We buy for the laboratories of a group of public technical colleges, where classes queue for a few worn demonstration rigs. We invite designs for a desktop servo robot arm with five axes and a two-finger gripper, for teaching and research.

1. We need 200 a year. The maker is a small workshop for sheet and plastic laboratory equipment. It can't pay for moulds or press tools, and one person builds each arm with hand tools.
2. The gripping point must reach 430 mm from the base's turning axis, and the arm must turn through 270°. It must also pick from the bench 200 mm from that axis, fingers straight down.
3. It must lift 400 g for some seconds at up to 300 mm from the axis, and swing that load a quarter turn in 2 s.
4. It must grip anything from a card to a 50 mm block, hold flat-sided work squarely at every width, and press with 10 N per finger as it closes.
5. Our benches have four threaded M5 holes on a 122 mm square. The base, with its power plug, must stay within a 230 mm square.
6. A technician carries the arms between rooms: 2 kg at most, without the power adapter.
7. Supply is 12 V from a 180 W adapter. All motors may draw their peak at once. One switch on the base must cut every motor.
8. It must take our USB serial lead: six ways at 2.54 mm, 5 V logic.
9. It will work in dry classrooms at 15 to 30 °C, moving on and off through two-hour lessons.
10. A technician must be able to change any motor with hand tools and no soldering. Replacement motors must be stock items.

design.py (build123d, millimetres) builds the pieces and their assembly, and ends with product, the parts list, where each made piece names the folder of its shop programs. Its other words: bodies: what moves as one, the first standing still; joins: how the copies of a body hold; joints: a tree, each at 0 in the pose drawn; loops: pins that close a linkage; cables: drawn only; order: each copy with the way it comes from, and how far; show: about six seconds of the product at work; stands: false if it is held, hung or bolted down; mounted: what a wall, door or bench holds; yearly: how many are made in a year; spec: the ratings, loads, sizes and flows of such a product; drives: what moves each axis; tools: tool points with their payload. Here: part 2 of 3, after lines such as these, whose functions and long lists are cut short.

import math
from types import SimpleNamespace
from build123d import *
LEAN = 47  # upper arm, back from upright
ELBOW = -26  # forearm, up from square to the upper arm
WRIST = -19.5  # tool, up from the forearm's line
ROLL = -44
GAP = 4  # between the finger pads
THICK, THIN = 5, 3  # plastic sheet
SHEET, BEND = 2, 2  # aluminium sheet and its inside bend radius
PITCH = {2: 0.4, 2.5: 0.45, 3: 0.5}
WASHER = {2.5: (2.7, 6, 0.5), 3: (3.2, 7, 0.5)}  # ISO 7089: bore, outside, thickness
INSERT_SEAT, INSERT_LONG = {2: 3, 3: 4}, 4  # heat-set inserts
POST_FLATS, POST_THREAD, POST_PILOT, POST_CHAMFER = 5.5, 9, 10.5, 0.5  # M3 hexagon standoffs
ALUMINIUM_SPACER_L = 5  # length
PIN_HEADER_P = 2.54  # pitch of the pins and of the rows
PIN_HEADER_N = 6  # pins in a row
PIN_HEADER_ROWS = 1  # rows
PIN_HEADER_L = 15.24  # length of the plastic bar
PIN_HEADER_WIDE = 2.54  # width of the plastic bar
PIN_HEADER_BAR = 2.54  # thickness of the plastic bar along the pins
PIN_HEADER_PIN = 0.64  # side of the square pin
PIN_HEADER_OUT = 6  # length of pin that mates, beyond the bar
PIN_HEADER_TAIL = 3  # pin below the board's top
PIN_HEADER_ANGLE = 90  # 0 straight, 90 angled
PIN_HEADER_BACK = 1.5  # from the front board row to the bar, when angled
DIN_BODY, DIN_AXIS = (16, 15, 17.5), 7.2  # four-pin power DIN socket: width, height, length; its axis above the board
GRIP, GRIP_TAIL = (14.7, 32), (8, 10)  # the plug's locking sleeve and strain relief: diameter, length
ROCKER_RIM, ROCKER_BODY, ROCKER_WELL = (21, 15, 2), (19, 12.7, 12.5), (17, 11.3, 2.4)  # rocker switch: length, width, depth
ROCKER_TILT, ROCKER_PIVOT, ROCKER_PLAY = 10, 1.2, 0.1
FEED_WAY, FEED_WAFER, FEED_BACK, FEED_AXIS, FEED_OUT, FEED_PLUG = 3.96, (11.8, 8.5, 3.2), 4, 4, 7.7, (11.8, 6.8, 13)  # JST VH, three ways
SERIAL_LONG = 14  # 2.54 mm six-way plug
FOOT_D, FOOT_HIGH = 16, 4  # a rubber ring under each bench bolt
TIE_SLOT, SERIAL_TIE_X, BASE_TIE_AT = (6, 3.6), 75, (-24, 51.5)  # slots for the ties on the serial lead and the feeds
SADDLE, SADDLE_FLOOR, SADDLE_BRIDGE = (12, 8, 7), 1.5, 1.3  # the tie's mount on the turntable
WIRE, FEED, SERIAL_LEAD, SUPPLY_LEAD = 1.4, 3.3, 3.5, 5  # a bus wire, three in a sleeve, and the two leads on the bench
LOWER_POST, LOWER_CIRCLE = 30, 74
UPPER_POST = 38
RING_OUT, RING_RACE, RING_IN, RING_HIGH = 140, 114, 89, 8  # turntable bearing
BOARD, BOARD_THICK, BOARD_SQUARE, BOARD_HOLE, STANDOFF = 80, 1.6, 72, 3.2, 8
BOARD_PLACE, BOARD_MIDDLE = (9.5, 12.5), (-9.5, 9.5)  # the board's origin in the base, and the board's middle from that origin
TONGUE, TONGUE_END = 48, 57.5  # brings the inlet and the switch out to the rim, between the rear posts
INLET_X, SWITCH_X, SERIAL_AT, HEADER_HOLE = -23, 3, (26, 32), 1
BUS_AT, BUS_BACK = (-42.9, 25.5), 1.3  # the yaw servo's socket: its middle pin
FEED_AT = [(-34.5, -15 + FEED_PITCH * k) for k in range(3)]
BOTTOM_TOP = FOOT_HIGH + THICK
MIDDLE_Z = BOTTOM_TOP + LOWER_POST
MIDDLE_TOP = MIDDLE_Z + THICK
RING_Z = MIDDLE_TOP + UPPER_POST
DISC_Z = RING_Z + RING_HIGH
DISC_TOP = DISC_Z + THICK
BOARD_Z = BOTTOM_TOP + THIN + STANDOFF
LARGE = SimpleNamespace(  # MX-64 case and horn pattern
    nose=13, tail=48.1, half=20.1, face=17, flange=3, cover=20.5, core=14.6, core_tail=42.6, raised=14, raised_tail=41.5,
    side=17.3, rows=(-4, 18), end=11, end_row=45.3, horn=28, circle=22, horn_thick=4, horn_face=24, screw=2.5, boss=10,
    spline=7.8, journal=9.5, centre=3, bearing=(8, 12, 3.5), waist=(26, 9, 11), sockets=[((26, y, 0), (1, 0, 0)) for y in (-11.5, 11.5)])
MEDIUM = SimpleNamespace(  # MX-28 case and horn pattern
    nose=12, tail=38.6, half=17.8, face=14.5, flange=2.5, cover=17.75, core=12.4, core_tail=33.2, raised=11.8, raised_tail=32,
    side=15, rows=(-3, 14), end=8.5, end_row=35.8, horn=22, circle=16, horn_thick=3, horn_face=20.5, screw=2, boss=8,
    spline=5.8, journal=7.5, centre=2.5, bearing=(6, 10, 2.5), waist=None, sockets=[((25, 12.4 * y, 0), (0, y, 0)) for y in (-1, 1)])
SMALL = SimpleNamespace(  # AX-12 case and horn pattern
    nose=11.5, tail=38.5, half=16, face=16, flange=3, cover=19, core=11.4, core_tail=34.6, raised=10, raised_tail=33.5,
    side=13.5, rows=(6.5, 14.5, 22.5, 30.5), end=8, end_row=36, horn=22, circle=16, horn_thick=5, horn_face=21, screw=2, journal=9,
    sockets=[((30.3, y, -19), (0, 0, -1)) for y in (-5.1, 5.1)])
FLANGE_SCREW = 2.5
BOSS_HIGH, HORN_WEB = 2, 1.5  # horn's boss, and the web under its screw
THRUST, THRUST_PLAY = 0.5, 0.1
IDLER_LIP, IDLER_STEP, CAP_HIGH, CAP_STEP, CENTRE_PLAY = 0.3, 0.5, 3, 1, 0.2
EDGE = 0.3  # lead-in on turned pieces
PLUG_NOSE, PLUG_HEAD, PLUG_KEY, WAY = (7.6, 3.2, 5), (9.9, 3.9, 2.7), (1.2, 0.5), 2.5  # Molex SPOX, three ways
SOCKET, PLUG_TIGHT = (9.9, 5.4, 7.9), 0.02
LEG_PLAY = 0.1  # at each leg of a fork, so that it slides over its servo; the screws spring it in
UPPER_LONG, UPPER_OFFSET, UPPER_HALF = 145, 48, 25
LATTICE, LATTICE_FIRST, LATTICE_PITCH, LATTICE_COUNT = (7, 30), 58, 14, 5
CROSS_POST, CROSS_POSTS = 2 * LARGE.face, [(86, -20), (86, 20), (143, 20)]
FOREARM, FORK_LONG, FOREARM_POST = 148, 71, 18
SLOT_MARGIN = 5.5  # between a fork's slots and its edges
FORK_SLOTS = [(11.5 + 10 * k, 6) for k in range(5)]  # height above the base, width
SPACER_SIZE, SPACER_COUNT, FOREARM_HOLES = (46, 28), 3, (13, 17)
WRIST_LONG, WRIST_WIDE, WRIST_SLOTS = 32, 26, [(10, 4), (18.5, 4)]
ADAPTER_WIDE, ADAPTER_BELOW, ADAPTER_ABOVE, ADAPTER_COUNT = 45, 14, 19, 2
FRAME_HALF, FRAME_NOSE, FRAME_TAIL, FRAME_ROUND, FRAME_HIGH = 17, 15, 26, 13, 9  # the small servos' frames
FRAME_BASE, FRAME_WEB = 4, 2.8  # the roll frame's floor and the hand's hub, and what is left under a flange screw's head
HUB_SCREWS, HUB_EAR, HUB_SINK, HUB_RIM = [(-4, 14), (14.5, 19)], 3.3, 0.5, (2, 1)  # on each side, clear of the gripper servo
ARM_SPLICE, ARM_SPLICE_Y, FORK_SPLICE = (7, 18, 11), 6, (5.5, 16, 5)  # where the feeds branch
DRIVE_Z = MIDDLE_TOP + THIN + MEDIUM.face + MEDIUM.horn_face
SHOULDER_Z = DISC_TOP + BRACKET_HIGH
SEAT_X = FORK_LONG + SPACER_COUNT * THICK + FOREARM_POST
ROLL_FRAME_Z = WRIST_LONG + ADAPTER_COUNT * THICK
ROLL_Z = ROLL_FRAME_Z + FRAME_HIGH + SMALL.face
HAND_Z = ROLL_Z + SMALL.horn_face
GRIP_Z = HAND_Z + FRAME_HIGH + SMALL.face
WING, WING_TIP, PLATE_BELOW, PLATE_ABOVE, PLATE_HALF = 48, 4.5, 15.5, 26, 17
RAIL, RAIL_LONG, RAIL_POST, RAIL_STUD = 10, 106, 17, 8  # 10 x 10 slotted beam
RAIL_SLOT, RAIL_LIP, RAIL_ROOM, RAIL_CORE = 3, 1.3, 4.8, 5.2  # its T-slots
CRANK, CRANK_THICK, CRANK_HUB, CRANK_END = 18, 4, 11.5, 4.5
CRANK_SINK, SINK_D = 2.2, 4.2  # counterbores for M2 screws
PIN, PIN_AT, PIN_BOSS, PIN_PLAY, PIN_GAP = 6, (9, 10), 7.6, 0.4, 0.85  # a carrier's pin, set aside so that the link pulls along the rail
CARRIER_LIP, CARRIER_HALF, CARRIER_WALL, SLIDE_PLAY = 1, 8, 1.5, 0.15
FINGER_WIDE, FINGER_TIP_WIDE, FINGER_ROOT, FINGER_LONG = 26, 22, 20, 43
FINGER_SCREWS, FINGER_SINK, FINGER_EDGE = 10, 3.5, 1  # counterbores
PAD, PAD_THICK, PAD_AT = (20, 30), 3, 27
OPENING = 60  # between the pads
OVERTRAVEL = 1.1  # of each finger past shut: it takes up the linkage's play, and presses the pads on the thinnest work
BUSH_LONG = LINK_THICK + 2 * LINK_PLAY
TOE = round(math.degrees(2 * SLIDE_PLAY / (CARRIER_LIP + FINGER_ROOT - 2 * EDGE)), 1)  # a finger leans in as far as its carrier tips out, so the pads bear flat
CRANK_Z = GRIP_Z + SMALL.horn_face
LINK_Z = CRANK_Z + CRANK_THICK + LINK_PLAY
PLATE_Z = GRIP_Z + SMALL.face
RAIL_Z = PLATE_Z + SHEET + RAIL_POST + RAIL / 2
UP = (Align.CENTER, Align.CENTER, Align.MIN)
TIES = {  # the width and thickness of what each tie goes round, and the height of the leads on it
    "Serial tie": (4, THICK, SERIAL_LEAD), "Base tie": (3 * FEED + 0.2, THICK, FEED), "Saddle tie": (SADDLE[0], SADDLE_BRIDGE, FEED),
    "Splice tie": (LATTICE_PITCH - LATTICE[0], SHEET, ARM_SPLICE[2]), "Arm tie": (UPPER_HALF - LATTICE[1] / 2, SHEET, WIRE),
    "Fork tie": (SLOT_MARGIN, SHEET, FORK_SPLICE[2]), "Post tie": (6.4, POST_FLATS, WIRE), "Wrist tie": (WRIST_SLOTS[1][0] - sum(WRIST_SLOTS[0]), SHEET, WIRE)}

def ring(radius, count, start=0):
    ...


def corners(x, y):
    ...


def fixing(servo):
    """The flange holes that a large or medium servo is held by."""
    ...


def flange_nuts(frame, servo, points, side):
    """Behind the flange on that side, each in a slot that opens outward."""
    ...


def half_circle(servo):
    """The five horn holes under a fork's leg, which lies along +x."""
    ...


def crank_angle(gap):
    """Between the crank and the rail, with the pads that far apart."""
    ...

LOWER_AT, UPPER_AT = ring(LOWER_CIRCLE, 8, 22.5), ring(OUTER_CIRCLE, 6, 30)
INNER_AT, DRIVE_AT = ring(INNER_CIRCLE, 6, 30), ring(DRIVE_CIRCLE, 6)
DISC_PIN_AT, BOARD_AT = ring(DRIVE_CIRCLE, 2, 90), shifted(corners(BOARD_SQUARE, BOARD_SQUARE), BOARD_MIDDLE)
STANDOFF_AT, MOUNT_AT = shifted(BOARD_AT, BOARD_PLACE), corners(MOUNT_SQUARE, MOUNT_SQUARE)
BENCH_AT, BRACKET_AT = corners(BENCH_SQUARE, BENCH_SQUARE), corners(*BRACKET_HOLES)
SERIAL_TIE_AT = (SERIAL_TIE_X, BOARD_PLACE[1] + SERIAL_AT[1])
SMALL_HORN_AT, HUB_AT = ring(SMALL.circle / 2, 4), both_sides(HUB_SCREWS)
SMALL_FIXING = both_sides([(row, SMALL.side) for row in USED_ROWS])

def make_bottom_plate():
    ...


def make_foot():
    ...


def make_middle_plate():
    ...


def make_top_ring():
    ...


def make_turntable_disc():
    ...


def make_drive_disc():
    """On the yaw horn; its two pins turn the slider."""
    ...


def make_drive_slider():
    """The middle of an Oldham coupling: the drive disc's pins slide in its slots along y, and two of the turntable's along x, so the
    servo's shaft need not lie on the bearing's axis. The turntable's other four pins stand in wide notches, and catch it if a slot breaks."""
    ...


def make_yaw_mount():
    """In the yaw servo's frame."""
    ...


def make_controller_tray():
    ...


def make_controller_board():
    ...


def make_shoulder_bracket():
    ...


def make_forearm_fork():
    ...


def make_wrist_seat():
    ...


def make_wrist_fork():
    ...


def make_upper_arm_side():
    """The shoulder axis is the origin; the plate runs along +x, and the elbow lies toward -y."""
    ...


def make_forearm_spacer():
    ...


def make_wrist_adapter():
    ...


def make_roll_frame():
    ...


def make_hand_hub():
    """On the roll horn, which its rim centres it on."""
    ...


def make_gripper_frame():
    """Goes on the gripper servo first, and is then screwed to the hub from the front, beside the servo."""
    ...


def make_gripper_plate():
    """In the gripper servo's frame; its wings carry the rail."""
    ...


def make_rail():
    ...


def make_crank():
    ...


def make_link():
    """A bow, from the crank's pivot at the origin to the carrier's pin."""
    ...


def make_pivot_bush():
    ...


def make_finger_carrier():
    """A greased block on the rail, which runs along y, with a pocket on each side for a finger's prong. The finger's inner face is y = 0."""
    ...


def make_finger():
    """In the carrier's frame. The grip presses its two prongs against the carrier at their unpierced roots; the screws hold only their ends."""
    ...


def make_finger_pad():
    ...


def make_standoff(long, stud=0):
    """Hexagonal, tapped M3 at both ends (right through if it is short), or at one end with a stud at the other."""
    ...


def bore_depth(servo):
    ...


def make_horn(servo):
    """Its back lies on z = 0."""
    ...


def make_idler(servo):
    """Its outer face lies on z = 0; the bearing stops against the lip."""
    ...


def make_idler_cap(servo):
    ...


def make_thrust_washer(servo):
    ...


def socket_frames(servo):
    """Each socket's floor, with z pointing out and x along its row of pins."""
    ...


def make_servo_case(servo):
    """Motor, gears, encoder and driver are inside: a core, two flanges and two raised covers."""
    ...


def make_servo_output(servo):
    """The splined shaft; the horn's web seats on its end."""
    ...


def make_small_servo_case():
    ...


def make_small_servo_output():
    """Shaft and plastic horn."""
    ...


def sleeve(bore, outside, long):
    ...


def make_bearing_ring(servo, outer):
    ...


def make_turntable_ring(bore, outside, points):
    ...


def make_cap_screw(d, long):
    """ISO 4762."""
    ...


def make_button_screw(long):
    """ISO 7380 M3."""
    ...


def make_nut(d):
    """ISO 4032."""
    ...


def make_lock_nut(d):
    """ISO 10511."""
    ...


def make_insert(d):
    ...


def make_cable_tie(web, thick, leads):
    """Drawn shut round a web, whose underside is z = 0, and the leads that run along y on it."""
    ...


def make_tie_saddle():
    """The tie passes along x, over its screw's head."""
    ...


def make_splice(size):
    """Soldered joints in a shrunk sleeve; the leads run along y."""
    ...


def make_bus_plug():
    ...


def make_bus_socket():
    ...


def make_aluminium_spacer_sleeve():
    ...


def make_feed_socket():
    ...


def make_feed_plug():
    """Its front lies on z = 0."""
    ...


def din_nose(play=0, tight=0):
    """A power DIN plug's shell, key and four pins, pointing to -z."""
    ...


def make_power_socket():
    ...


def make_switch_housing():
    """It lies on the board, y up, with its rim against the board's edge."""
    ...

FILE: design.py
def make_switch_rocker():
    """About its pivot, which runs along y."""
    radius, top = ROCKER_WELL[0] / 2 - 2 * ROCKER_PLAY, ROCKER_RIM[2] / 2 + EDGE
    rise = top + radius * math.tan(math.radians(ROCKER_TILT))
    with BuildPart() as rocker:
        with BuildSketch(Plane.XZ):
            Circle(radius)
            Polygon((0, top), (-radius, rise), (-radius, -2), (radius, -2), (radius, rise), align=None, mode=Mode.INTERSECT)
        extrude(amount=ROCKER_WELL[1] / 2 - ROCKER_PLAY, both=True)
        Cylinder(ROCKER_PIVOT / 2, ROCKER_WELL[1] + 1, rotation=(90, 0, 0))
    return rocker.part


def pin_header_helper():
    # the pins; those of an angled header run up from the board, then out along +x
    ys = [(n - (PIN_HEADER_N - 1) / 2) * PIN_HEADER_P for n in range(PIN_HEADER_N)]
    edge = (PIN_HEADER_WIDE - (PIN_HEADER_ROWS - 1) * PIN_HEADER_P) / 2
    with BuildPart() as pins:
        for k in range(PIN_HEADER_ROWS):
            rise = PIN_HEADER_ANGLE / 90 * (edge + k * PIN_HEADER_P) + PIN_HEADER_PIN / 2
            with Locations(*[(-k * PIN_HEADER_P, y, -PIN_HEADER_TAIL) for y in ys]):
                Box(PIN_HEADER_PIN, PIN_HEADER_PIN, PIN_HEADER_TAIL + rise, align=(Align.CENTER, Align.CENTER, Align.MIN))
            start = -PIN_HEADER_ANGLE / 90 * k * PIN_HEADER_P - PIN_HEADER_PIN / 2
            with Locations(Location((0, 0, PIN_HEADER_ANGLE / 90 * edge), (0, PIN_HEADER_ANGLE, 0))):
                with Locations(*[(-k * PIN_HEADER_P, y, start) for y in ys]):
                    Box(PIN_HEADER_PIN, PIN_HEADER_PIN, PIN_HEADER_BACK + PIN_HEADER_BAR + PIN_HEADER_OUT - start, align=(Align.CENTER, Align.CENTER, Align.MIN))
    return pins.part


def make_pin_header_bar():
    edge = (PIN_HEADER_WIDE - (PIN_HEADER_ROWS - 1) * PIN_HEADER_P) / 2
    with BuildPart() as bar:
        with Locations(Location((0, 0, PIN_HEADER_ANGLE / 90 * edge), (0, PIN_HEADER_ANGLE, 0))):
            with Locations((edge - PIN_HEADER_WIDE / 2, 0, PIN_HEADER_BACK + PIN_HEADER_BAR / 2)):
                Box(PIN_HEADER_WIDE, PIN_HEADER_L, PIN_HEADER_BAR)
            notches = [(x, (n - PIN_HEADER_N / 2) * PIN_HEADER_P, PIN_HEADER_BACK + PIN_HEADER_BAR / 2) for n in range(1, PIN_HEADER_N) for x in (edge, edge - PIN_HEADER_WIDE)]
            with Locations(*[Location(at, (0, 0, 45)) for at in notches]):
                Box(PIN_HEADER_P / 4, PIN_HEADER_P / 4, PIN_HEADER_BAR + 1, mode=Mode.SUBTRACT)  # where the strip snaps
        add(pin_header_helper(), mode=Mode.SUBTRACT)
    return bar.part


def make_pin_header_pins():
    return pin_header_helper()


def make_power_plug():
    with BuildPart() as plug:
        add(din_nose())
        Cylinder(GRIP[0] / 2, GRIP[1], align=UP)
        Cylinder(GRIP_TAIL[0] / 2, GRIP[1] + GRIP_TAIL[1], align=UP)
    return plug.part


def make_serial_plug():
    with BuildPart() as plug:
        Box(PIN_HEADER_L, PIN_HEADER_WIDE - 0.1, SERIAL_LONG, align=UP)
        with GridLocations(PIN_HEADER_P, 0, PIN_HEADER_N, 1):
            Box(PIN_HEADER_PIN - PLUG_TIGHT, PIN_HEADER_PIN, PIN_HEADER_OUT + 1, align=UP, mode=Mode.SUBTRACT)
    return plug.part


# ================================================================ frames
# A link's frame has x along the link and z toward the horns; the tool's has z along the tool and x toward its servo's tail.
WORLD, FLIP = Location(), Rot(180, 0, 0)
YAW = Pos(0, 0, MIDDLE_TOP + THIN + MEDIUM.face) * Rot(0, 0, 90)
LEVEL = Plane((0, 0, SHOULDER_Z), x_dir=(0, -1, 0), z_dir=(-1, 0, 0)).location
BRACKET = LEVEL * Rot(0, 0, -90)
UPPER = LEVEL * Rot(0, 0, 90 + LEAN)
ELBOW_SERVO = UPPER * Pos(UPPER_LONG, -UPPER_OFFSET) * Rot(0, 0, 90)
FORE = ELBOW_SERVO * Rot(0, 0, 180 + ELBOW)
WRIST_SERVO = FORE * Pos(FOREARM, 0) * Rot(0, 0, 180)
WRIST_LINK = FORE * Pos(FOREARM, 0) * Rot(0, 0, WRIST)
TOOL = WRIST_LINK * Plane((0, 0, 0), x_dir=(0, 1, 0), z_dir=(1, 0, 0)).location
HAND = TOOL * Rot(0, 0, ROLL)
ROLL_SERVO, GRIP_SERVO = TOOL * Pos(0, 0, ROLL_Z), HAND * Pos(0, 0, GRIP_Z)
CRANK_TURN = Rot(0, 0, 90 - crank_angle(GAP))
CRANK_FRAME = HAND * Pos(0, 0, CRANK_Z) * CRANK_TURN
SIDES = [HAND, HAND * Rot(0, 0, 180)]
CARRIERS = [side * Pos(0, GAP / 2 + PAD_THICK, RAIL_Z) for side in SIDES]
PIVOT = (CRANK_TURN * Pos(CRANK, 0)).position
LINK_TURN = math.degrees(math.atan2(GAP / 2 + PAD_THICK + PIN_AT[1] - PIVOT.Y, PIN_AT[0] - PIVOT.X))
LINKS = [side * Pos(PIVOT.X, PIVOT.Y, LINK_Z) * Rot(0, 0, LINK_TURN) for side in SIDES]
PCB = Pos(*BOARD_PLACE, BOARD_Z + BOARD_THICK)
TO_LEFT, TO_RIGHT, TO_REAR = (Plane((0, 0, 0), x_dir=x, z_dir=z).location for x, z in  # a unit that lies on the board, y up, and faces that way
                              (((0, -1, 0), (-1, 0, 0)), ((0, 1, 0), (1, 0, 0)), ((-1, 0, 0), (0, 1, 0))))


def across(link, x, way):
    """A frame at x along a link, with z along it (way 1) or against it (-1), and x along the joints' axes."""
    return link * Plane((x, 0, 0), x_dir=(0, 0, 1), z_dir=(way, 0, 0)).location


def at(frame, points, z, turn=WORLD):
    return [frame * Pos(x, y, z) * turn for x, y in points]


def on_axis(frame, z, turn=WORLD):
    return [frame * Pos(0, 0, z) * turn]


def both_faces(frame, points, z):
    """On the horn's side, then on the idler's, each facing outward."""
    return at(frame, points, z) + at(frame, points, -z, FLIP)


def drive_places(name, servo, case, link):
    """A servo in the frame case, with its horn set to the frame link."""
    back = servo.horn_face - servo.horn_thick
    return {f"{name} servo case": [case], f"{name} servo output": [link], f"{name} horn": on_axis(link, back),
            f"{name} thrust washer": on_axis(case, back - THRUST - THRUST_PLAY), f"{name} horn screw": on_axis(link, servo.horn_face + BOSS_HIGH)}


def pitch_places(name, servo, case, link):
    """The same, with the idler behind it and the screws of the fork that both carry."""
    rear = -servo.horn_face
    return {**drive_places(name, servo, case, link), f"{name} idler": on_axis(link, rear),
            f"{name} bearing outer ring": on_axis(link, rear), f"{name} bearing inner ring": on_axis(case, rear),
            f"{name} idler cap": on_axis(case, rear, FLIP), f"{name} cap screw": on_axis(case, rear - CAP_HIGH, FLIP),
            f"{name} fork screw": both_faces(link, half_circle(servo), servo.horn_face + LEG_PLAY + SHEET)}


TAIL_HOLES = fixing(MEDIUM)[2:]
BUS_SOCKET = PCB * Pos(BUS_AT[0] + BUS_BACK, BUS_AT[1], SOCKET[1] / 2) * TO_LEFT
FEED_SOCKETS = at(PCB, FEED_AT, 0, TO_LEFT)
FEED_PLUGS = [socket * Pos(0, FEED_AXIS, FEED_BACK + FEED_WAFER[2]) for socket in FEED_SOCKETS]
PLUGS = [BUS_SOCKET * Pos(0, 0, SOCKET[2] - PLUG_NOSE[2]), YAW * socket_frames(MEDIUM)[1], *[UPPER * s for s in socket_frames(LARGE)],
         *[ELBOW_SERVO * s for s in socket_frames(LARGE)], WRIST_SERVO * socket_frames(MEDIUM)[0],
         *[ROLL_SERVO * s for s in socket_frames(SMALL)], GRIP_SERVO * socket_frames(SMALL)[0]]
INLET, SWITCH = at(PCB, [(INLET_X, TONGUE_END), (SWITCH_X, TONGUE_END)], 0, TO_REAR)
POWER_PLUG = INLET * Pos(0, DIN_AXIS)
ROCKER = SWITCH * Pos(0, ROCKER_BODY[1] / 2, ROCKER_RIM[2] / 2) * Rot(0, ROCKER_TILT, 0)
SERIAL_PLUG = PCB * Pos(SERIAL_AT[0] + PIN_HEADER_BACK + PIN_HEADER_BAR, SERIAL_AT[1], PIN_HEADER_WIDE / 2) * TO_RIGHT
FORK_BASE, SEAT_BASE = across(FORE, FORK_LONG, -1), across(FORE, SEAT_X, 1)
FOREARM_AT = corners(*FOREARM_HOLES)
PADS = [carrier * Pos(0, 0, CARRIER_HALF) * Rot(TOE, 0, 0) * Pos(0, 0, PAD_AT - CARRIER_HALF) * Rot(90, 0, 0) for carrier in CARRIERS]
SADDLE_AT = INNER_AT[1]
TIE_FRAMES = {  # each on the underside of its web, with y along the leads
    "Serial tie": Pos(*SERIAL_TIE_AT, FOOT_HIGH) * Rot(0, 0, -90),
    "Base tie": Pos(*BASE_TIE_AT, MIDDLE_Z) * Rot(0, 0, -90),
    "Saddle tie": Pos(*SADDLE_AT, DISC_TOP + SADDLE[2] - SADDLE_BRIDGE) * Rot(0, 0, 180),
    "Splice tie": UPPER * Pos(LATTICE_FIRST + LATTICE_PITCH / 2, ARM_SPLICE_Y, -LARGE.face - SHEET),
    "Arm tie": UPPER * Pos(LATTICE_FIRST + (LATTICE_COUNT - 1) * LATTICE_PITCH, UPPER_HALF - TIES["Arm tie"][0] / 2, -LARGE.face - SHEET) * Rot(0, 0, 90),
    "Fork tie": FORE * Pos(FORK_LONG - FORK_SLOTS[1][0], (LARGE.horn - SLOT_MARGIN) / 2, -LARGE.horn_face - LEG_PLAY - SHEET) * Rot(0, 0, 90),
    "Post tie": FORE * Plane((SEAT_X - FOREARM_POST / 2, (POST_FLATS - FOREARM_HOLES[1]) / 2, -FOREARM_HOLES[0] / 2), x_dir=(0, 0, 1), z_dir=(0, -1, 0)).location,
    "Wrist tie": WRIST_LINK * Pos(WRIST_LONG - (WRIST_SLOTS[0][0] + WRIST_SLOTS[1][0]) / 2, 0, -MEDIUM.horn_face - LEG_PLAY) * FLIP}
FINGER_SCREW_AT = [carrier * Pos(x, 0) * Rot(90, 0, 0) for carrier in CARRIERS for x in (-FINGER_SCREWS, FINGER_SCREWS)]

places = {
    "Bottom plate": on_axis(WORLD, FOOT_HIGH),
    "Foot": at(WORLD, BENCH_AT, 0),
    "Controller tray": on_axis(WORLD, BOTTOM_TOP),
    "Board standoff": at(WORLD, STANDOFF_AT, BOTTOM_TOP + THIN),
    "Tray screw": at(WORLD, STANDOFF_AT, FOOT_HIGH, FLIP),
    "Controller board": on_axis(PCB, -BOARD_THICK),
    "Board screw": at(PCB, BOARD_AT, 0),
    "Power socket": [INLET],
    "Power switch": [SWITCH],
    "Switch rocker": [ROCKER],
    "Serial header": at(PCB, [SERIAL_AT], 0),
    "Serial header pins": at(PCB, [SERIAL_AT], 0),
    "Bus socket": [BUS_SOCKET],
    "Feed socket": FEED_SOCKETS,
    "Power plug": [POWER_PLUG],
    "Serial plug": [SERIAL_PLUG],
    "Bus plug": PLUGS,
    "Feed plug": FEED_PLUGS,
    "Lower post": at(WORLD, LOWER_AT, BOTTOM_TOP),
    "Bottom screw": at(WORLD, LOWER_AT, FOOT_HIGH, FLIP),
    "Middle plate": on_axis(WORLD, MIDDLE_Z),
    "Middle screw": at(WORLD, LOWER_AT, MIDDLE_TOP),
    "Upper post": at(WORLD, UPPER_AT, MIDDLE_TOP),
    "Upper post screw": at(WORLD, UPPER_AT, MIDDLE_Z, FLIP),
    "Yaw mount": on_axis(YAW, -MEDIUM.face - THIN),
    "Mount screw": at(WORLD, MOUNT_AT, MIDDLE_TOP + THIN),
    "Mount nut": at(WORLD, MOUNT_AT, MIDDLE_Z, FLIP),
    **drive_places("Yaw", MEDIUM, YAW, YAW),
    "Yaw flange washer": at(YAW, fixing(MEDIUM), -MEDIUM.face - THIN, FLIP),
    "Yaw flange screw": at(YAW, fixing(MEDIUM), -MEDIUM.face - THIN - WASHER[FLANGE_SCREW][2], FLIP),
    "Yaw flange nut": flange_nuts(YAW, MEDIUM, fixing(MEDIUM), -1),
    "Turntable bearing outer ring": on_axis(WORLD, RING_Z),
    "Turntable bearing inner ring": on_axis(WORLD, RING_Z),
    "Top ring": on_axis(WORLD, DISC_Z),
    "Top ring screw": at(WORLD, UPPER_AT, DISC_TOP),
    "Drive disc": on_axis(WORLD, DRIVE_Z),
    "Drive disc screw": at(WORLD, ring(MEDIUM.circle / 2, 8), DRIVE_Z + SHEET),
    "Disc pin screw": at(WORLD, DISC_PIN_AT, DRIVE_Z, FLIP),
    "Drive slider": on_axis(WORLD, DRIVE_Z + SHEET),
    "Drive pin": at(WORLD, DRIVE_AT, DISC_Z - ALUMINIUM_SPACER_L) + at(WORLD, DISC_PIN_AT, DRIVE_Z + SHEET),
    "Drive screw": at(WORLD, DRIVE_AT, DISC_TOP),
    "Turntable disc": on_axis(WORLD, DISC_Z),
    "Disc screw": at(WORLD, [p for p in INNER_AT if p != SADDLE_AT], DISC_TOP),
    "Tie saddle": at(WORLD, [SADDLE_AT], DISC_TOP),
    "Saddle screw": at(WORLD, [SADDLE_AT], DISC_TOP + SADDLE_FLOOR),
    "Disc nut": at(WORLD, INNER_AT, RING_Z, FLIP),
    "Shoulder bracket": on_axis(WORLD, DISC_TOP),
    "Bracket screw": at(WORLD, BRACKET_AT, DISC_TOP + SHEET),
    "Bracket washer": at(WORLD, BRACKET_AT, DISC_Z, FLIP),
    "Bracket nut": at(WORLD, BRACKET_AT, DISC_Z - WASHER[3][2], FLIP),
    **pitch_places("Shoulder", LARGE, UPPER, BRACKET),
    **pitch_places("Elbow", LARGE, ELBOW_SERVO, FORE),
    "Upper arm side": on_axis(UPPER, LARGE.face) + on_axis(UPPER, -LARGE.face - SHEET),
    "Shoulder flange screw": both_faces(UPPER, fixing(LARGE), LARGE.face + SHEET),
    "Elbow flange screw": both_faces(ELBOW_SERVO, fixing(LARGE), LARGE.face + SHEET),
    "Shoulder flange nut": flange_nuts(UPPER, LARGE, fixing(LARGE), 1) + flange_nuts(UPPER, LARGE, fixing(LARGE), -1),
    "Elbow flange nut": flange_nuts(ELBOW_SERVO, LARGE, fixing(LARGE), 1) + flange_nuts(ELBOW_SERVO, LARGE, fixing(LARGE), -1),
    "Cross post": at(UPPER, CROSS_POSTS, -LARGE.face),
    "Cross post screw": both_faces(UPPER, CROSS_POSTS, LARGE.face + SHEET),
    "Forearm fork": [FORK_BASE],
    "Forearm spacer": [FORK_BASE * Pos(0, 0, -THICK * (k + 1)) for k in range(SPACER_COUNT)],
    "Forearm screw": at(FORK_BASE, FOREARM_AT, SHEET),
    "Forearm post": at(SEAT_BASE, FOREARM_AT, -FOREARM_POST),
    "Wrist seat": [SEAT_BASE],
    "Seat screw": at(SEAT_BASE, FOREARM_AT, SHEET),
    **pitch_places("Wrist", MEDIUM, WRIST_SERVO, WRIST_LINK),
    "Wrist flange screw": both_faces(WRIST_SERVO, TAIL_HOLES, MEDIUM.face + LEG_PLAY + SHEET),
    "Wrist flange nut": flange_nuts(WRIST_SERVO, MEDIUM, TAIL_HOLES, 1) + flange_nuts(WRIST_SERVO, MEDIUM, TAIL_HOLES, -1),
    "Wrist fork": [across(WRIST_LINK, WRIST_LONG, -1)],
    "Wrist adapter": [TOOL * Pos(0, 0, WRIST_LONG + THICK * k) for k in range(ADAPTER_COUNT)],
    "Adapter screw": at(TOOL, SMALL_HORN_AT, WRIST_LONG - SHEET, FLIP),
    "Roll frame": on_axis(TOOL, ROLL_FRAME_Z),
    "Roll frame insert": at(TOOL, SMALL_HORN_AT, ROLL_FRAME_Z + FRAME_BASE),
    "Roll servo case": [ROLL_SERVO],
    "Roll servo output": on_axis(HAND, ROLL_Z),
    "Roll flange screw": at(ROLL_SERVO, SMALL_FIXING, -SMALL.face - FRAME_WEB, FLIP),
    "Roll flange nut": flange_nuts(ROLL_SERVO, SMALL, SMALL_FIXING, -1),
    "Hand hub": on_axis(HAND, HAND_Z),
    "Hand screw": at(HAND, SMALL_HORN_AT, HAND_Z + FRAME_BASE - HUB_SINK),
    "Hub insert": at(HAND, HUB_AT, HAND_Z + FRAME_BASE),
    "Gripper frame": on_axis(HAND, HAND_Z + FRAME_BASE),
    "Hub screw": at(HAND, HUB_AT, HAND_Z + FRAME_HIGH),
    "Gripper servo case": [GRIP_SERVO],
    "Gripper servo output": [GRIP_SERVO * CRANK_TURN],
    "Gripper flange screw": at(GRIP_SERVO, SMALL_FIXING, -SMALL.face - FRAME_WEB, FLIP),
    "Gripper flange nut": flange_nuts(GRIP_SERVO, SMALL, SMALL_FIXING, -1),
    "Gripper plate": on_axis(HAND, PLATE_Z),
    "Gripper plate screw": at(HAND, SMALL_FIXING, PLATE_Z + SHEET),
    "Gripper plate nut": flange_nuts(GRIP_SERVO, SMALL, SMALL_FIXING, 1),
    "Rail post": [side * Pos(0, WING, PLATE_Z + SHEET) for side in SIDES],
    "Rail post screw": [side * Pos(0, WING, PLATE_Z) * FLIP for side in SIDES],
    "Rail": on_axis(HAND, RAIL_Z),
    "Crank": [CRANK_FRAME],
    "Crank screw": at(CRANK_FRAME, SMALL_HORN_AT, CRANK_THICK - CRANK_SINK),
    "Crank insert": at(CRANK_FRAME, ring(CRANK, 2), CRANK_THICK),
    "Pivot bush": at(CRANK_FRAME, ring(CRANK, 2), CRANK_THICK),
    "Pivot screw": at(CRANK_FRAME, ring(CRANK, 2), CRANK_THICK + BUSH_LONG),
    "Link": LINKS,
    "Finger carrier": CARRIERS,
    "Finger": CARRIERS,
    "Finger screw": [place * Pos(0, 0, -FINGER_SINK) for place in FINGER_SCREW_AT],
    "Finger insert": [place * Pos(0, 0, -FINGER_ROOT) * FLIP for place in FINGER_SCREW_AT],
    "Finger pad": PADS,
    "Arm splice": on_axis(TIE_FRAMES["Splice tie"], SHEET),
    "Fork splice": on_axis(TIE_FRAMES["Fork tie"], SHEET),
    **{name: [frame] for name, frame in TIE_FRAMES.items()},
}
for name, joints in {"Large": ("Shoulder", "Elbow"), "Medium": ("Yaw", "Wrist")}.items():  # joints of one size share their pieces
    for piece in ("horn", "thrust washer", "idler", "idler cap"):
        places[f"{name} {piece}"] = [p for joint in joints for p in places.pop(f"{joint} {piece}", [])]

SCREWS = {  # ISO 4762: thread, length
    "Tray screw": (3, 12), "Board screw": (3, 5), "Bottom screw": (3, 12), "Middle screw": (3, 12), "Upper post screw": (3, 12),
    "Mount screw": (3, 14), "Top ring screw": (3, 20), "Disc screw": (3, 18), "Saddle screw": (3, 20), "Drive screw": (3, 10), "Bracket screw": (3, 12),
    "Cross post screw": (3, 8), "Forearm screw": (3, 25), "Seat screw": (3, 8), "Rail post screw": (3, 8),
    "Shoulder horn screw": (3, 8), "Shoulder cap screw": (3, 8), "Elbow horn screw": (3, 8), "Elbow cap screw": (3, 8),
    "Yaw horn screw": (2.5, 8), "Wrist horn screw": (2.5, 8), "Wrist cap screw": (2.5, 8), "Finger screw": (2, 16),
    "Yaw flange screw": (2.5, 10), "Shoulder flange screw": (2.5, 8), "Elbow flange screw": (2.5, 8), "Wrist flange screw": (2.5, 8),
    "Shoulder fork screw": (2.5, 6), "Elbow fork screw": (2.5, 6), "Wrist fork screw": (2, 5), "Drive disc screw": (2, 5),
    "Adapter screw": (2, 16), "Roll flange screw": (2, 8), "Gripper flange screw": (2, 8), "Hand screw": (2, 8), "Hub screw": (2, 8),
    "Gripper plate screw": (2, 8), "Crank screw": (2, 6)}
BUTTON_SCREWS = {"Pivot screw": 8, "Disc pin screw": 6}  # ISO 7380 M3: length
NUTS = {"Yaw flange nut": 2.5, "Shoulder flange nut": 2.5, "Elbow flange nut": 2.5, "Wrist flange nut": 2.5,
        "Roll flange nut": 2, "Gripper flange nut": 2, "Gripper plate nut": 2}
LOCK_NUTS = {"Mount nut": 3, "Disc nut": 3, "Bracket nut": 3}
WASHERS = {"Yaw flange washer": 2.5, "Bracket washer": 3}
INSERTS = {"Roll frame insert": 2, "Hub insert": 2, "Crank insert": 3, "Finger insert": 2}
POSTS = {"Board standoff": STANDOFF, "Lower post": LOWER_POST, "Upper post": UPPER_POST, "Cross post": CROSS_POST, "Forearm post": FOREARM_POST}
LOCKS = {  # how the screws that turn or shake are locked; thread lock would crack ABS, so those through it have a patch
    **dict.fromkeys([f"{joint} {piece} screw" for joint in ("Shoulder", "Elbow", "Wrist") for piece in ("horn", "cap", "fork", "flange")]
                    + ["Cross post screw", "Seat screw", "Roll flange screw", "Gripper flange screw", "Hub screw", "Gripper plate screw",
                       "Rail post screw", "Pivot screw", "Finger screw", "Drive disc screw", "Disc pin screw"], "thread lock"),
    **dict.fromkeys(["Bottom screw", "Middle screw", "Upper post screw", "Top ring screw", "Yaw horn screw", "Yaw flange screw", "Drive screw",
                     "Forearm screw", "Adapter screw"], "nylon patch")}


def set_out(name, piece):
    return [place * piece for place in places[name]]


def screws(name):
    return set_out(name, make_cap_screw(*SCREWS[name]) if name in SCREWS else make_button_screw(BUTTON_SCREWS[name]))


def nuts(name):
    return set_out(name, make_nut(NUTS[name]) if name in NUTS else make_lock_nut(LOCK_NUTS[name]))


def washers(name):
    return set_out(name, sleeve(*WASHER[WASHERS[name]]))


def inserts(name):
    return set_out(name, make_insert(INSERTS[name]))


def posts(name):
    return set_out(name, make_standoff(POSTS[name]))


def tie(name):
    return set_out(name, make_cable_tie(*TIES[name]))


if __name__ == "__main__":
    large_case, medium_case, small_case = make_servo_case(LARGE), make_servo_case(MEDIUM), make_small_servo_case()
    large_output, medium_output, small_output = make_servo_output(LARGE), make_servo_output(MEDIUM), make_small_servo_output()
    assembly = Compound(children=[
        *set_out("Bottom plate", make_bottom_plate()),  # Bottom plate
        *set_out("Foot", make_foot()),  # Foot
        *set_out("Controller tray", make_controller_tray()),  # Controller tray
        *posts("Board standoff"),  # Board standoff
        *set_out("Controller board", make_controller_board()),  # Controller board
        *set_out("Power socket", make_power_socket()),  # Power socket
        *set_out("Power switch", make_switch_housing()),  # Power switch
        *set_out("Switch rocker", make_switch_rocker()),  # Switch rocker
        *set_out("Serial header", make_pin_header_bar()),  # Serial header
        *set_out("Serial header pins", make_pin_header_pins()),  # Serial header pins
        *set_out("Bus socket", make_bus_socket()),  # Bus socket
        *set_out("Feed socket", make_feed_socket()),  # Feed socket
        *set_out("Power plug", make_power_plug()),  # Power plug
        *set_out("Serial plug", make_serial_plug()),  # Serial plug
        *set_out("Feed plug", make_feed_plug()),  # Feed plug
        *set_out("Bus plug", make_bus_plug()),  # Bus plug
        *posts("Lower post"),  # Lower post
        *set_out("Middle plate", make_middle_plate()),  # Middle plate
        *posts("Upper post"),  # Upper post
        *set_out("Yaw mount", make_yaw_mount()),  # Yaw mount
        *set_out("Yaw servo case", medium_case),  # Yaw servo case
        *set_out("Yaw servo output", medium_output),  # Yaw servo output
        *set_out("Turntable bearing outer ring", make_turntable_ring(RING_RACE + 0.1, RING_OUT, UPPER_AT)),  # Turntable bearing outer ring
        *set_out("Turntable bearing inner ring", make_turntable_ring(RING_IN, RING_RACE, INNER_AT)),  # Turntable bearing inner ring
        *set_out("Top ring", make_top_ring()),  # Top ring
        *set_out("Drive disc", make_drive_disc()),  # Drive disc
        *set_out("Drive slider", make_drive_slider()),  # Drive slider
        *set_out("Drive pin", make_aluminium_spacer_sleeve()),  # Drive pin
        *set_out("Turntable disc", make_turntable_disc()),  # Turntable disc
        *set_out("Shoulder bracket", make_shoulder_bracket()),  # Shoulder bracket
        *set_out("Large horn", make_horn(LARGE)),  # Large horn
        *set_out("Large thrust washer", make_thrust_washer(LARGE)),  # Large thrust washer
        *set_out("Large idler", make_idler(LARGE)),  # Large idler
        *set_out("Large idler cap", make_idler_cap(LARGE)),  # Large idler cap
        *set_out("Medium horn", make_horn(MEDIUM)),  # Medium horn
        *set_out("Medium thrust washer", make_thrust_washer(MEDIUM)),  # Medium thrust washer
        *set_out("Medium idler", make_idler(MEDIUM)),  # Medium idler
        *set_out("Medium idler cap", make_idler_cap(MEDIUM)),  # Medium idler cap
        *set_out("Shoulder servo case", large_case),  # Shoulder servo case
        *set_out("Shoulder servo output", large_output),  # Shoulder servo output
        *set_out("Shoulder bearing outer ring", make_bearing_ring(LARGE, True)),  # Shoulder bearing outer ring
        *set_out("Shoulder bearing inner ring", make_bearing_ring(LARGE, False)),  # Shoulder bearing inner ring
        *set_out("Upper arm side", make_upper_arm_side()),  # Upper arm side
        *posts("Cross post"),  # Cross post
        *set_out("Elbow servo case", large_case),  # Elbow servo case
        *set_out("Elbow servo output", large_output),  # Elbow servo output
        *set_out("Elbow bearing outer ring", make_bearing_ring(LARGE, True)),  # Elbow bearing outer ring
        *set_out("Elbow bearing inner ring", make_bearing_ring(LARGE, False)),  # Elbow bearing inner ring
        *set_out("Forearm fork", make_forearm_fork()),  # Forearm fork
        *set_out("Forearm spacer", make_forearm_spacer()),  # Forearm spacer
        *posts("Forearm post"),  # Forearm post
        *set_out("Wrist seat", make_wrist_seat()),  # Wrist seat
        *set_out("Wrist servo case", medium_case),  # Wrist servo case
        *set_out("Wrist servo output", medium_output),  # Wrist servo output
        *set_out("Wrist bearing outer ring", make_bearing_ring(MEDIUM, True)),  # Wrist bearing outer ring
        *set_out("Wrist bearing inner ring", make_bearing_ring(MEDIUM, False)),  # Wrist bearing inner ring
        *set_out("Wrist fork", make_wrist_fork()),  # Wrist fork
        *set_out("Wrist adapter", make_wrist_adapter()),  # Wrist adapter
        *set_out("Roll frame", make_roll_frame()),  # Roll frame
        *set_out("Hand hub", make_hand_hub()),  # Hand hub
        *set_out("Gripper frame", make_gripper_frame()),  # Gripper frame
        *set_out("Roll servo case", small_case),  # Roll servo case
        *set_out("Roll servo output", small_output),  # Roll servo output
        *set_out("Gripper servo case", small_case),  # Gripper servo case
        *set_out("Gripper servo output", small_output),  # Gripper servo output
        *set_out("Gripper plate", make_gripper_plate()),  # Gripper plate
        *set_out("Rail post", make_standoff(RAIL_POST, RAIL_STUD)),  # Rail post

        *set_out("Rail", make_rail()),  # Rail
        *set_out("Crank", make_crank()),  # Crank
        *set_out("Pivot bush", make_pivot_bush()),  # Pivot bush
        *set_out("Link", make_link()),  # Link
        *set_out("Finger carrier", make_finger_carrier()),  # Finger carrier
        *set_out("Finger", make_finger()),  # Finger
        *set_out("Finger pad", make_finger_pad()),  # Finger pad
        *set_out("Tie saddle", make_tie_saddle()),  # Tie saddle
        *set_out("Arm splice", make_splice(ARM_SPLICE)),  # Arm splice
        *set_out("Fork splice", make_splice(FORK_SPLICE)),  # Fork splice
        *tie("Serial tie"),  # Serial tie
        *tie("Base tie"),  # Base tie
        *tie("Saddle tie"),  # Saddle tie
        *tie("Splice tie"),  # Splice tie
        *tie("Arm tie"),  # Arm tie
        *tie("Fork tie"),  # Fork tie
        *tie("Post tie"),  # Post tie
        *tie("Wrist tie"),  # Wrist tie
        *screws("Tray screw"),  # Tray screw
        *screws("Board screw"),  # Board screw
        *screws("Bottom screw"),  # Bottom screw, nylon patch
        *screws("Middle screw"),  # Middle screw, nylon patch
        *screws("Upper post screw"),  # Upper post screw, nylon patch
        *screws("Mount screw"),  # Mount screw
        *screws("Top ring screw"),  # Top ring screw, nylon patch
        *screws("Disc screw"),  # Disc screw
        *screws("Saddle screw"),  # Saddle screw
        *screws("Drive screw"),  # Drive screw, nylon patch
        *screws("Bracket screw"),  # Bracket screw
        *screws("Cross post screw"),  # Cross post screw, thread lock
        *screws("Forearm screw"),  # Forearm screw, nylon patch
        *screws("Seat screw"),  # Seat screw, thread lock
        *screws("Rail post screw"),  # Rail post screw, thread lock
        *screws("Shoulder horn screw"),  # Shoulder horn screw, thread lock
        *screws("Shoulder cap screw"),  # Shoulder cap screw, thread lock
        *screws("Elbow horn screw"),  # Elbow horn screw, thread lock
        *screws("Elbow cap screw"),  # Elbow cap screw, thread lock
        *screws("Yaw horn screw"),  # Yaw horn screw, nylon patch
        *screws("Wrist horn screw"),  # Wrist horn screw, thread lock
        *screws("Wrist cap screw"),  # Wrist cap screw, thread lock
        *screws("Finger screw"),  # Finger screw, thread lock
        *screws("Yaw flange screw"),  # Yaw flange screw, nylon patch
        *screws("Shoulder flange screw"),  # Shoulder flange screw, thread lock
        *screws("Elbow flange screw"),  # Elbow flange screw, thread lock
        *screws("Wrist flange screw"),  # Wrist flange screw, thread lock
        *screws("Shoulder fork screw"),  # Shoulder fork screw, thread lock
        *screws("Elbow fork screw"),  # Elbow fork screw, thread lock
        *screws("Wrist fork screw"),  # Wrist fork screw, thread lock
        *screws("Drive disc screw"),  # Drive disc screw, thread lock
        *screws("Disc pin screw"),  # Disc pin screw, thread lock
        *screws("Adapter screw"),  # Adapter screw, nylon patch
        *screws("Roll flange screw"),  # Roll flange screw, thread lock
        *screws("Gripper flange screw"),  # Gripper flange screw, thread lock
        *screws("Hand screw"),  # Hand screw
        *screws("Hub screw"),  # Hub screw, thread lock
        *screws("Gripper plate screw"),  # Gripper plate screw, thread lock
        *screws("Crank screw"),  # Crank screw
        *screws("Pivot screw"),  # Pivot screw, thread lock
        *nuts("Mount nut"),  # Mount nut
        *nuts("Disc nut"),  # Disc nut
        *nuts("Bracket nut"),  # Bracket nut
        *nuts("Yaw flange nut"),  # Yaw flange nut
        *nuts("Shoulder flange nut"),  # Shoulder flange nut
        *nuts("Elbow flange nut"),  # Elbow flange nut
        *nuts("Wrist flange nut"),  # Wrist flange nut
        *nuts("Roll flange nut"),  # Roll flange nut
        *nuts("Gripper flange nut"),  # Gripper flange nut
        *nuts("Gripper plate nut"),  # Gripper plate nut
        *washers("Yaw flange washer"),  # Yaw flange washer
        *washers("Bracket washer"),  # Bracket washer
        *inserts("Roll frame insert"),  # Roll frame insert
        *inserts("Hub insert"),  # Hub insert
        *inserts("Crank insert"),  # Crank insert
        *inserts("Finger insert"),  # Finger insert
    ])


# ================================================================ product
def label(name):
    return f"{name}, {LOCKS[name]}" if name in LOCKS else name


def every(*names):
    return [f"{label(name)}-{k + 1}" for name in names for k in range(len(places[name]))]


def some(name, *numbers):
    return [f"{label(name)}-{k}" for k in numbers]


def point(frame, *xyz):
    return list((frame * Pos(*xyz)).position)


def heading(frame, *xyz):
    return list(((frame * Pos(*xyz)).position - frame.position).normalized())


def thread(d, start, end, x=0, y=0, male=False):
    return {"male": male, "d": d, "pitch": PITCH[d], "from": [x, y, start], "to": [x, y, end]}


def made(material, finish, **more):
    return {"material": material, "finish": finish, **more}


def bought(name, material, finish, grams, **more):
    return {"bought": name, "material": material, "finish": finish, "grams": grams, **more}


def standoff(long):
    deep = min(POST_THREAD, long / 2)
    return bought(f"hexagon standoff M3 x {long:g}, female-female, 5.5 across flats, aluminium", "aluminium", ANODISED, round(0.06 * long, 1),
                  threads=[thread(3, 0, deep), thread(3, long, long - deep)])


def horn_pieces(size, servo, number, grams):
    """The servo maker's own: the horn and its washer come with the servo, and the idler and its cap in a set with their bearing."""
    def tapped(high):
        return [thread(servo.screw, high, 0, x, y) for x, y in ring(servo.circle / 2, 8)]
    return {f"{size} horn": bought(f"splined servo horn {number}", "aluminium", "aluminium", grams, threads=tapped(servo.horn_thick)),
            f"{size} thrust washer": bought(f"thrust washer for the servo horn {number}", "pom", BLACK, 0.1),
            f"{size} idler": bought(f"idler to match the servo horn {number}", "aluminium", "aluminium", grams, threads=tapped(servo.horn_thick + IDLER_LIP)),
            f"{size} idler cap": bought(f"idler cap to match the servo horn {number}", "aluminium", ANODISED, 0.3)}


def servo_pieces(joint, servo, name, grams):
    top = servo.horn_face - servo.horn_thick + bore_depth(servo)
    return {f"{joint} servo case": bought(name, "pa6, glass-filled", BLACK, grams - 5, threads=[thread(servo.centre, -servo.horn_face, 8 - servo.horn_face)]),
            f"{joint} servo output": bought(name, "steel", "steel", 5, threads=[thread(servo.centre, top, top - 8)])}


def small_servo_pieces(joint):
    tapped = [thread(SMALL.screw, SMALL.horn_face, SMALL.horn_face - SMALL.horn_thick, x, y) for x, y in SMALL_HORN_AT]
    return {f"{joint} servo case": bought(SMALL_SERVO, "pa6, glass-filled", BLACK, 51), f"{joint} servo output": bought(SMALL_SERVO, "pom", BLACK, 4, threads=tapped)}


def bearing_pieces(joint, name, material, finish, grams):
    return {f"{joint} bearing outer ring": bought(name, material, finish, 0.6 * grams), f"{joint} bearing inner ring": bought(name, material, finish, 0.4 * grams)}


BLACK, ANODISED, WHITE = "black plastic", "black anodised", "white plastic"
SHEET_ALLOY = "aluminium 5052-H32"
LARGE_SERVO = "smart servo MX-64T, 12 V 4.1 A, 6.0 N m stall, gears 200:1, magnetic encoder"
MEDIUM_SERVO = "smart servo MX-28T, 12 V 1.4 A, 2.5 N m stall, gears 193:1, magnetic encoder"
SMALL_SERVO = "smart servo AX-12A, 12 V 1.5 A, 1.5 N m stall, gears 254:1, potentiometer"
POWER_SWITCH = "rocker switch 21 x 15, 1-pole, 16 A at 12 V DC, angled board terminals"

MADE = {
    **{name: made("ABS", BLACK) for name in ("Bottom plate", "Middle plate", "Top ring", "Turntable disc", "Yaw mount", "Forearm spacer", "Wrist adapter")},
    **{name: made(SHEET_ALLOY, ANODISED) for name in
       ("Drive disc", "Shoulder bracket", "Upper arm side", "Forearm fork", "Wrist seat", "Wrist fork", "Gripper plate")},
    **{name: made("acetal (POM)", BLACK) for name in ("Drive slider", "Crank", "Link")},
    **{name: made("PA12", BLACK) for name in ("Roll frame", "Hand hub", "Gripper frame", "Finger carrier", "Finger")},
    "Rail": made("aluminium 6063-T6", "aluminium", threads=[thread(3, -RAIL_CORE / 2, RAIL_CORE / 2, y=y) for y in (-WING, WING)]),
    "Pivot bush": made("brass C360", "brass"),
    "Controller tray": made("acrylic", WHITE),
    "Controller board": made("FR4", "#1f4fa0 plastic"),
    **{name: made("rubber NR", "black rubber") for name in ("Foot", "Finger pad")},
}
BOUGHT = {
    **{label(name): {"bought": f"ISO4762 M{d}x{long}", "finish": "steel" if "fork" in name or "horn" in name else "blackened steel"} for name, (d, long) in SCREWS.items()},
    **{name: {"bought": f"ISO4032 M{d}", "finish": "blackened steel"} for name, d in NUTS.items()},
    **{name: {"bought": f"ISO10511 M{d}", "finish": "zinc steel"} for name, d in LOCK_NUTS.items()},
    **{name: {"bought": f"ISO7089 M{d}", "finish": "zinc steel"} for name, d in WASHERS.items()},
    **{name: {"bought": f"INSERT M{d}x{INSERT_LONG}", "finish": "brass"} for name, d in INSERTS.items()},
    **servo_pieces("Yaw", MEDIUM, MEDIUM_SERVO, 72), **servo_pieces("Shoulder", LARGE, LARGE_SERVO, 126),
    **servo_pieces("Elbow", LARGE, LARGE_SERVO, 126), **servo_pieces("Wrist", MEDIUM, MEDIUM_SERVO, 72),
    **small_servo_pieces("Roll"), **small_servo_pieces("Gripper"),
    **bearing_pieces("Turntable", "turntable ball bearing 89 x 140 x 8, four-point, aluminium rings", "aluminium", "dark grey paint", 190),
    **bearing_pieces("Shoulder", "ball bearing MR128, 8 x 12 x 3.5", "bearing steel", "steel", 1),
    **bearing_pieces("Elbow", "ball bearing MR128, 8 x 12 x 3.5", "bearing steel", "steel", 1),
    **bearing_pieces("Wrist", "ball bearing MR106, 6 x 10 x 2.5", "bearing steel", "steel", 0.6),
    **{label(name): {"bought": f"ISO7380 M3x{long}", "finish": "blackened steel"} for name, long in BUTTON_SCREWS.items()},
    **horn_pieces("Large", LARGE, "HN05-N102", 6), **horn_pieces("Medium", MEDIUM, "HN07-N101", 3),
    **{name: standoff(long) for name, long in POSTS.items()},
    "Rail post": bought(f"hexagon standoff M3 x {RAIL_POST}, male-female, 5.5 across flats, aluminium", "aluminium", "aluminium", 1.2,
                        threads=[thread(3, 0, POST_THREAD), thread(3, RAIL_POST + RAIL_STUD, RAIL_POST, male=True)]),
    "Drive pin": bought("aluminium round spacer M3 x 5, threaded, outside 6", "aluminium", "aluminium", 0.3, threads=[thread(3, 0, ALUMINIUM_SPACER_L)]),
    **{name: bought("nylon cable tie, 2.5 wide, cut short", "pa6", BLACK, 0.1) for name in TIES},
    "Tie saddle": bought("saddle mount for a cable tie, with a hole for M3", "pa6", BLACK, 0.5),
    **{name: bought("splice of the wiring loom, soldered, in glue-lined shrink sleeve", "pvc", BLACK, grams) for name, grams in (("Arm splice", 2.5), ("Fork splice", 0.8))},
    "Bus plug": bought("keyed plug, Molex SPOX 5264, 3 ways at 2.5 mm, 3 A", "pa6", WHITE, 0.4),
    "Bus socket": bought("keyed socket, Molex SPOX 5268, angled, 3 ways at 2.5 mm, 3 A", "pa6", WHITE, 0.4),
    "Feed plug": bought("keyed and latched plug, JST VHR-3N, 3 ways at 3.96 mm, 10 A", "pa6", WHITE, 1.2),
    "Feed socket": bought("keyed socket, JST B3PS-VH, angled, 3 ways at 3.96 mm, 10 A", "pa6", WHITE, 1.2),
    "Power socket": bought("power DIN socket KPJX-4S-S, 4 pins of 7.5 A, two for each pole", "pbt", BLACK, 6),
    "Power plug": bought("locking power DIN plug, 4 pins, on the lead of a 12 V 15 A adapter, with the stop box in that lead", "pvc", BLACK, 14),
    "Power switch": bought(POWER_SWITCH, "pa6", BLACK, 3.5),
    "Switch rocker": bought(POWER_SWITCH, "pa6", "#c0281e plastic", 1),
    "Serial header": bought("pin header 1x6, 2.54 mm pitch, angled", "pa6 or pbt, glass-filled", BLACK, 0.118),
    "Serial header pins": bought("pin header 1x6, 2.54 mm pitch, angled", "brass, gold flash", "gold", 0.325),
    "Serial plug": bought("six-way plug on a USB serial lead, 5 V logic", "pbt", BLACK, 1),
}

bodies = {
    "base": [],
    "turret": every("Yaw servo output", "Yaw horn screw", "Drive disc", "Drive disc screw", "Disc pin screw", "Drive slider", "Drive pin", "Drive screw",
                    "Turntable bearing inner ring", "Turntable disc", "Disc screw", "Disc nut", "Tie saddle", "Saddle screw", "Saddle tie",
                    "Shoulder bracket", "Bracket screw", "Bracket washer", "Bracket nut",
                    "Shoulder servo output", "Shoulder horn screw", "Shoulder bearing outer ring", "Shoulder fork screw")
    + ["Medium horn-1", "Large horn-1", "Large idler-1"],
    "upper arm": every("Upper arm side", "Cross post", "Cross post screw", "Large thrust washer", "Large idler cap", "Arm splice", "Splice tie", "Arm tie",
                       *[f"{joint} {piece}" for joint in ("Shoulder", "Elbow") for piece in ("servo case", "bearing inner ring", "cap screw", "flange screw", "flange nut")])
    + some("Bus plug", 3, 4, 5, 6),
    "forearm": every("Elbow servo output", "Elbow horn screw", "Elbow bearing outer ring", "Elbow fork screw", "Forearm fork", "Forearm spacer",
                     "Forearm screw", "Forearm post", "Wrist seat", "Seat screw", "Wrist servo case", "Wrist bearing inner ring", "Medium idler cap",
                     "Wrist cap screw", "Wrist flange screw", "Wrist flange nut", "Fork splice", "Fork tie", "Post tie")
    + ["Large horn-2", "Large idler-2", "Medium thrust washer-2", "Bus plug-7"],
    "wrist": every("Wrist servo output", "Wrist horn screw", "Medium idler", "Wrist bearing outer ring", "Wrist fork screw", "Wrist fork", "Wrist adapter",
                   "Adapter screw", "Roll frame", "Roll frame insert", "Roll servo case", "Roll flange screw", "Roll flange nut", "Wrist tie")
    + ["Medium horn-2"] + some("Bus plug", 8, 9),
    "hand": every("Roll servo output", "Hand hub", "Hand screw", "Hub insert", "Hub screw", "Gripper frame", "Gripper servo case", "Gripper flange screw",
                  "Gripper flange nut", "Gripper plate", "Gripper plate screw", "Gripper plate nut", "Rail post", "Rail post screw", "Rail") + ["Bus plug-10"],
    "rocker": every("Switch rocker"),
    "crank": every("Gripper servo output", "Crank", "Crank screw", "Crank insert", "Pivot bush", "Pivot screw"),
    **{f"link {k}": [f"Link-{k}"] for k in (1, 2)},
    **{f"finger {k}": [f"{name}-{k}" for name in ("Finger carrier", "Finger", "Finger pad")]
       + some("Finger screw", 2 * k - 1, 2 * k) + some("Finger insert", 2 * k - 1, 2 * k) for k in (1, 2)},
}
moving = {copy for copies in bodies.values() for copy in copies}
bodies["base"] = [copy for copy in every(*places) if copy not in moving]

PLUGGED = ["Bus socket-1"] + [f"{joint} servo case-1" for joint in ("Yaw", "Shoulder", "Shoulder", "Elbow", "Elbow", "Wrist", "Roll", "Roll", "Gripper")]
TIED = {"Serial tie": "Bottom plate-1", "Base tie": "Middle plate-1", "Saddle tie": "Tie saddle-1", "Splice tie": "Upper arm side-2",
        "Arm tie": "Upper arm side-2", "Fork tie": "Forearm fork-1", "Post tie": "Forearm post-2", "Wrist tie": "Wrist fork-1"}
joins = [
    *[[foot, "Bottom plate-1", "glue"] for foot in every("Foot")],
    *[[f"Finger pad-{k}", f"Finger-{k}", "glue"] for k in (1, 2)],
    # Retaining compound holds the idlers' bearings.
    *[[f"{joint} bearing outer ring-1", seat, "glue"] for joint, seat in (("Shoulder", "Large idler-1"), ("Elbow", "Large idler-2"), ("Wrist", "Medium idler-1"))],
    *[[horn, f"{joint} servo output-1", "press"] for horn, joint in zip(every("Medium horn", "Large horn"), ("Yaw", "Wrist", "Shoulder", "Elbow"))],
    ["Drive slider-1", "Drive disc-1", "rests"],
    *[[unit, "Controller board-1", "solder"] for unit in every("Power socket", "Power switch", "Serial header pins", "Bus socket", "Feed socket")],
    *[[f"{name}-1", piece, "tie"] for name, piece in TIED.items()],
    ["Splice tie-1", "Arm splice-1", "tie"], ["Fork tie-1", "Fork splice-1", "tie"],
    ["Power plug-1", "Power socket-1", "press"], ["Serial plug-1", "Serial header pins-1", "press"],
    *[[plug, socket, "press"] for plug, socket in zip(every("Bus plug", "Feed plug"), PLUGGED + every("Feed socket"))],
    # The inserts are knurled, and are melted into their holes with a hot tip
    *[[insert, piece, "press"] for name, piece in (("Roll frame insert", "Roll frame-1"), ("Hub insert", "Hand hub-1"), ("Crank insert", "Crank-1")) for insert in every(name)],
    *[[insert, f"Finger carrier-{k // 2 + 1}", "press"] for k, insert in enumerate(every("Finger insert"))],
]


def hinge(name, on, moves, frame, span=None):
    return {"name": name, "type": "hinge", "on": on, "moves": moves, "at": point(frame, 0, 0, 0), "axis": heading(frame, 0, 0, 1), **({"range": span} if span else {})}


SHUT, HOLD, OPEN = (round(crank_angle(GAP) - crank_angle(gap), 2) for gap in (-2 * OVERTRAVEL, OPENING / 3, OPENING))
joints = [  # each range is the controller's limit for that axis alone; some poses within them would put the arm on its base
    hinge("base yaw", "base", "turret", Pos(0, 0, DISC_Z), [-150, 150]),
    hinge("shoulder", "turret", "upper arm", UPPER, [-90 - LEAN, 90 - LEAN]),
    hinge("elbow", "upper arm", "forearm", FORE, [-90 - ELBOW, 90 - ELBOW]),
    hinge("wrist pitch", "forearm", "wrist", WRIST_LINK, [-90 - WRIST, 90 - WRIST]),
    hinge("wrist roll", "wrist", "hand", HAND * Pos(0, 0, HAND_Z), [-150 - ROLL, 150 - ROLL]),
    hinge("gripper", "hand", "crank", CRANK_FRAME, [SHUT, OPEN]),
    # The links have no range of their own: they only swing, as far as their loops take them
    *[hinge(f"link {k}", "crank", f"link {k}", link) for k, link in enumerate(LINKS, 1)],
    *[{"name": f"finger {k}", "type": "slide", "on": "hand", "moves": f"finger {k}", "at": point(carrier, 0, 0, 0), "axis": heading(carrier, 0, 1, 0),
       "range": [-GAP / 2 - OVERTRAVEL, (OPENING - GAP) / 2]} for k, carrier in enumerate(CARRIERS, 1)],
    {**hinge("power switch", "base", "rocker", ROCKER * Rot(90, 0, 0), [0, 2 * ROCKER_TILT]), "holds_by": every("Switch rocker", "Power switch")},
]


def drive(joint, servo, stall, speed):
    """A servo lasts at a fifth of its stall torque, and has no brake."""
    return {"joint": joint, "by": every(f"{servo} servo case", f"{servo} servo output"), "rated": stall / 5, "peak": stall, "speed": speed, "brake": False}


# ---------------------------------------------------------------- cables
X, Y, Z, MOUTH = (1, 0, 0), (0, 1, 0), (0, 0, 1), PLUG_NOSE[2] + PLUG_HEAD[2]


def via(body, frame, place, way, row=Z, pitch=WIRE + 0.1):
    """A point on a lead, with its heading and the line in which its three wires lie."""
    return body, Vector(point(frame, *place)), heading(frame, *way), Vector(heading(frame, *row)) * pitch


def plugged(body, number, way):
    return via(body, PLUGS[number - 1], (0, 0, MOUTH), (0, 0, way), X, WAY)


def under(body, name, way, y=0):
    """Where a tie holds a lead."""
    _, thick, leads = TIES[name]
    return via(body, TIE_FRAMES[name], (0, y, thick + leads / 2), (0, way, 0), X, leads + 0.05)


def side_by_side(d, *points):
    rows = [points[0][3]]
    for *_, row in points[1:]:
        rows.append(row if row.dot(rows[-1]) >= 0 else -row)
    return [{"d": d, "finish": "black rubber", "through": [[body, [round(v, 2) for v in place + row * k], way] for (body, place, way, _), row in zip(points, rows)]}
            for k in (-1, 0, 1)]


def bus_lead(*points):
    """Ground, 12 V and data."""
    return side_by_side(WIRE, *points)


def feeds(body, frame, place, way, row, pitch=FEED + 0.2):
    return via(body, frame, place, way, row, pitch)


def coiled(body, angle, radius, z, way, row=X):
    """A point of the feeds' rolling loop round the yaw servo: x is outward there, and y anticlockwise."""
    return feeds(body, Rot(0, 0, angle), (radius, 0, z), way, row)


def spliced(x, z):
    """Where a lead leaves the upper arm's splice."""
    return via("upper arm", places["Arm splice"][0], (x, -ARM_SPLICE[1] / 2, z), (0, -1, 0))


def branched(x, end):
    """Where a lead enters (end 1) or leaves (-1) the forearm's splice."""
    return via("forearm", places["Fork splice"][0], (x, end * FORK_SPLICE[1] / 2, FORK_SPLICE[2] / 2), (0, -1, 0))


def in_arm(place, way, row=Z):
    return via("upper arm", UPPER, place, way, row)


def bench_lead(d, start, route):
    """From the controller, over the plate's edge and along the bench."""
    bench = [([x, y, d / 2 + 0.1], [u, v, 0]) for x, y, u, v in route]
    return {"d": d, "finish": "black rubber", "through": [["base", *place] for place in start + bench]}


# Rail 12 V, 15 A: adapter, stop box in its lead (a latching button that holds in a 30 A relay), locking socket, 15 A fuse,
# rocker switch at the base's rim (it cuts every drive), four fused outlets.
# Rail 5 V, 0.1 A: linear regulator on the controller, for the processor and the headers. Rail 3.3 V, 0.05 A: for the radio socket.
# Every motor, encoder and driver is inside its servo, and each lead has ground, 12 V and data at 1 Mbit/s. At stall the six draw 14 A:
#   bus socket, 3 A fuse: yaw 1.4 A, through 3 A plugs;
#   feeds 1 and 2, 10 A plugs, 5 A fuses: shoulder and elbow, 4.1 A each, shared by the 3 A plugs in both of that servo's sockets;
#   feed 3, 10 A plug, 5 A fuse: wrist pitch 1.4 A through one 3 A plug; through another, roll 1.5 A and from there the gripper 1.5 A.
# The controller's two keyed sockets for spare analogue and digital pins are sold empty, for the user's own sensors.
# There are no brakes and no fans. The feeds are sleeved as far as the upper arm; the loom is tied on both sides of yaw, shoulder, elbow and
# wrist pitch, with a loop for each joint's whole range.
cables = [
    *bus_lead(plugged("base", 1, 1), via("base", WORLD, (-51, 34, 31), (0, -0.6, 1), (1, 1, 0.6)), via("base", WORLD, (-45, 21, 39), (0.2, -0.6, 1), (1, 0.3, 0)),
              via("base", WORLD, (-41, 18, 52), (0.5, 0.2, 1), (1, 0.5, -0.6)), via("base", WORLD, (-27, 25, 61.5), X, (0, 0, -1)), plugged("base", 2, -1)),
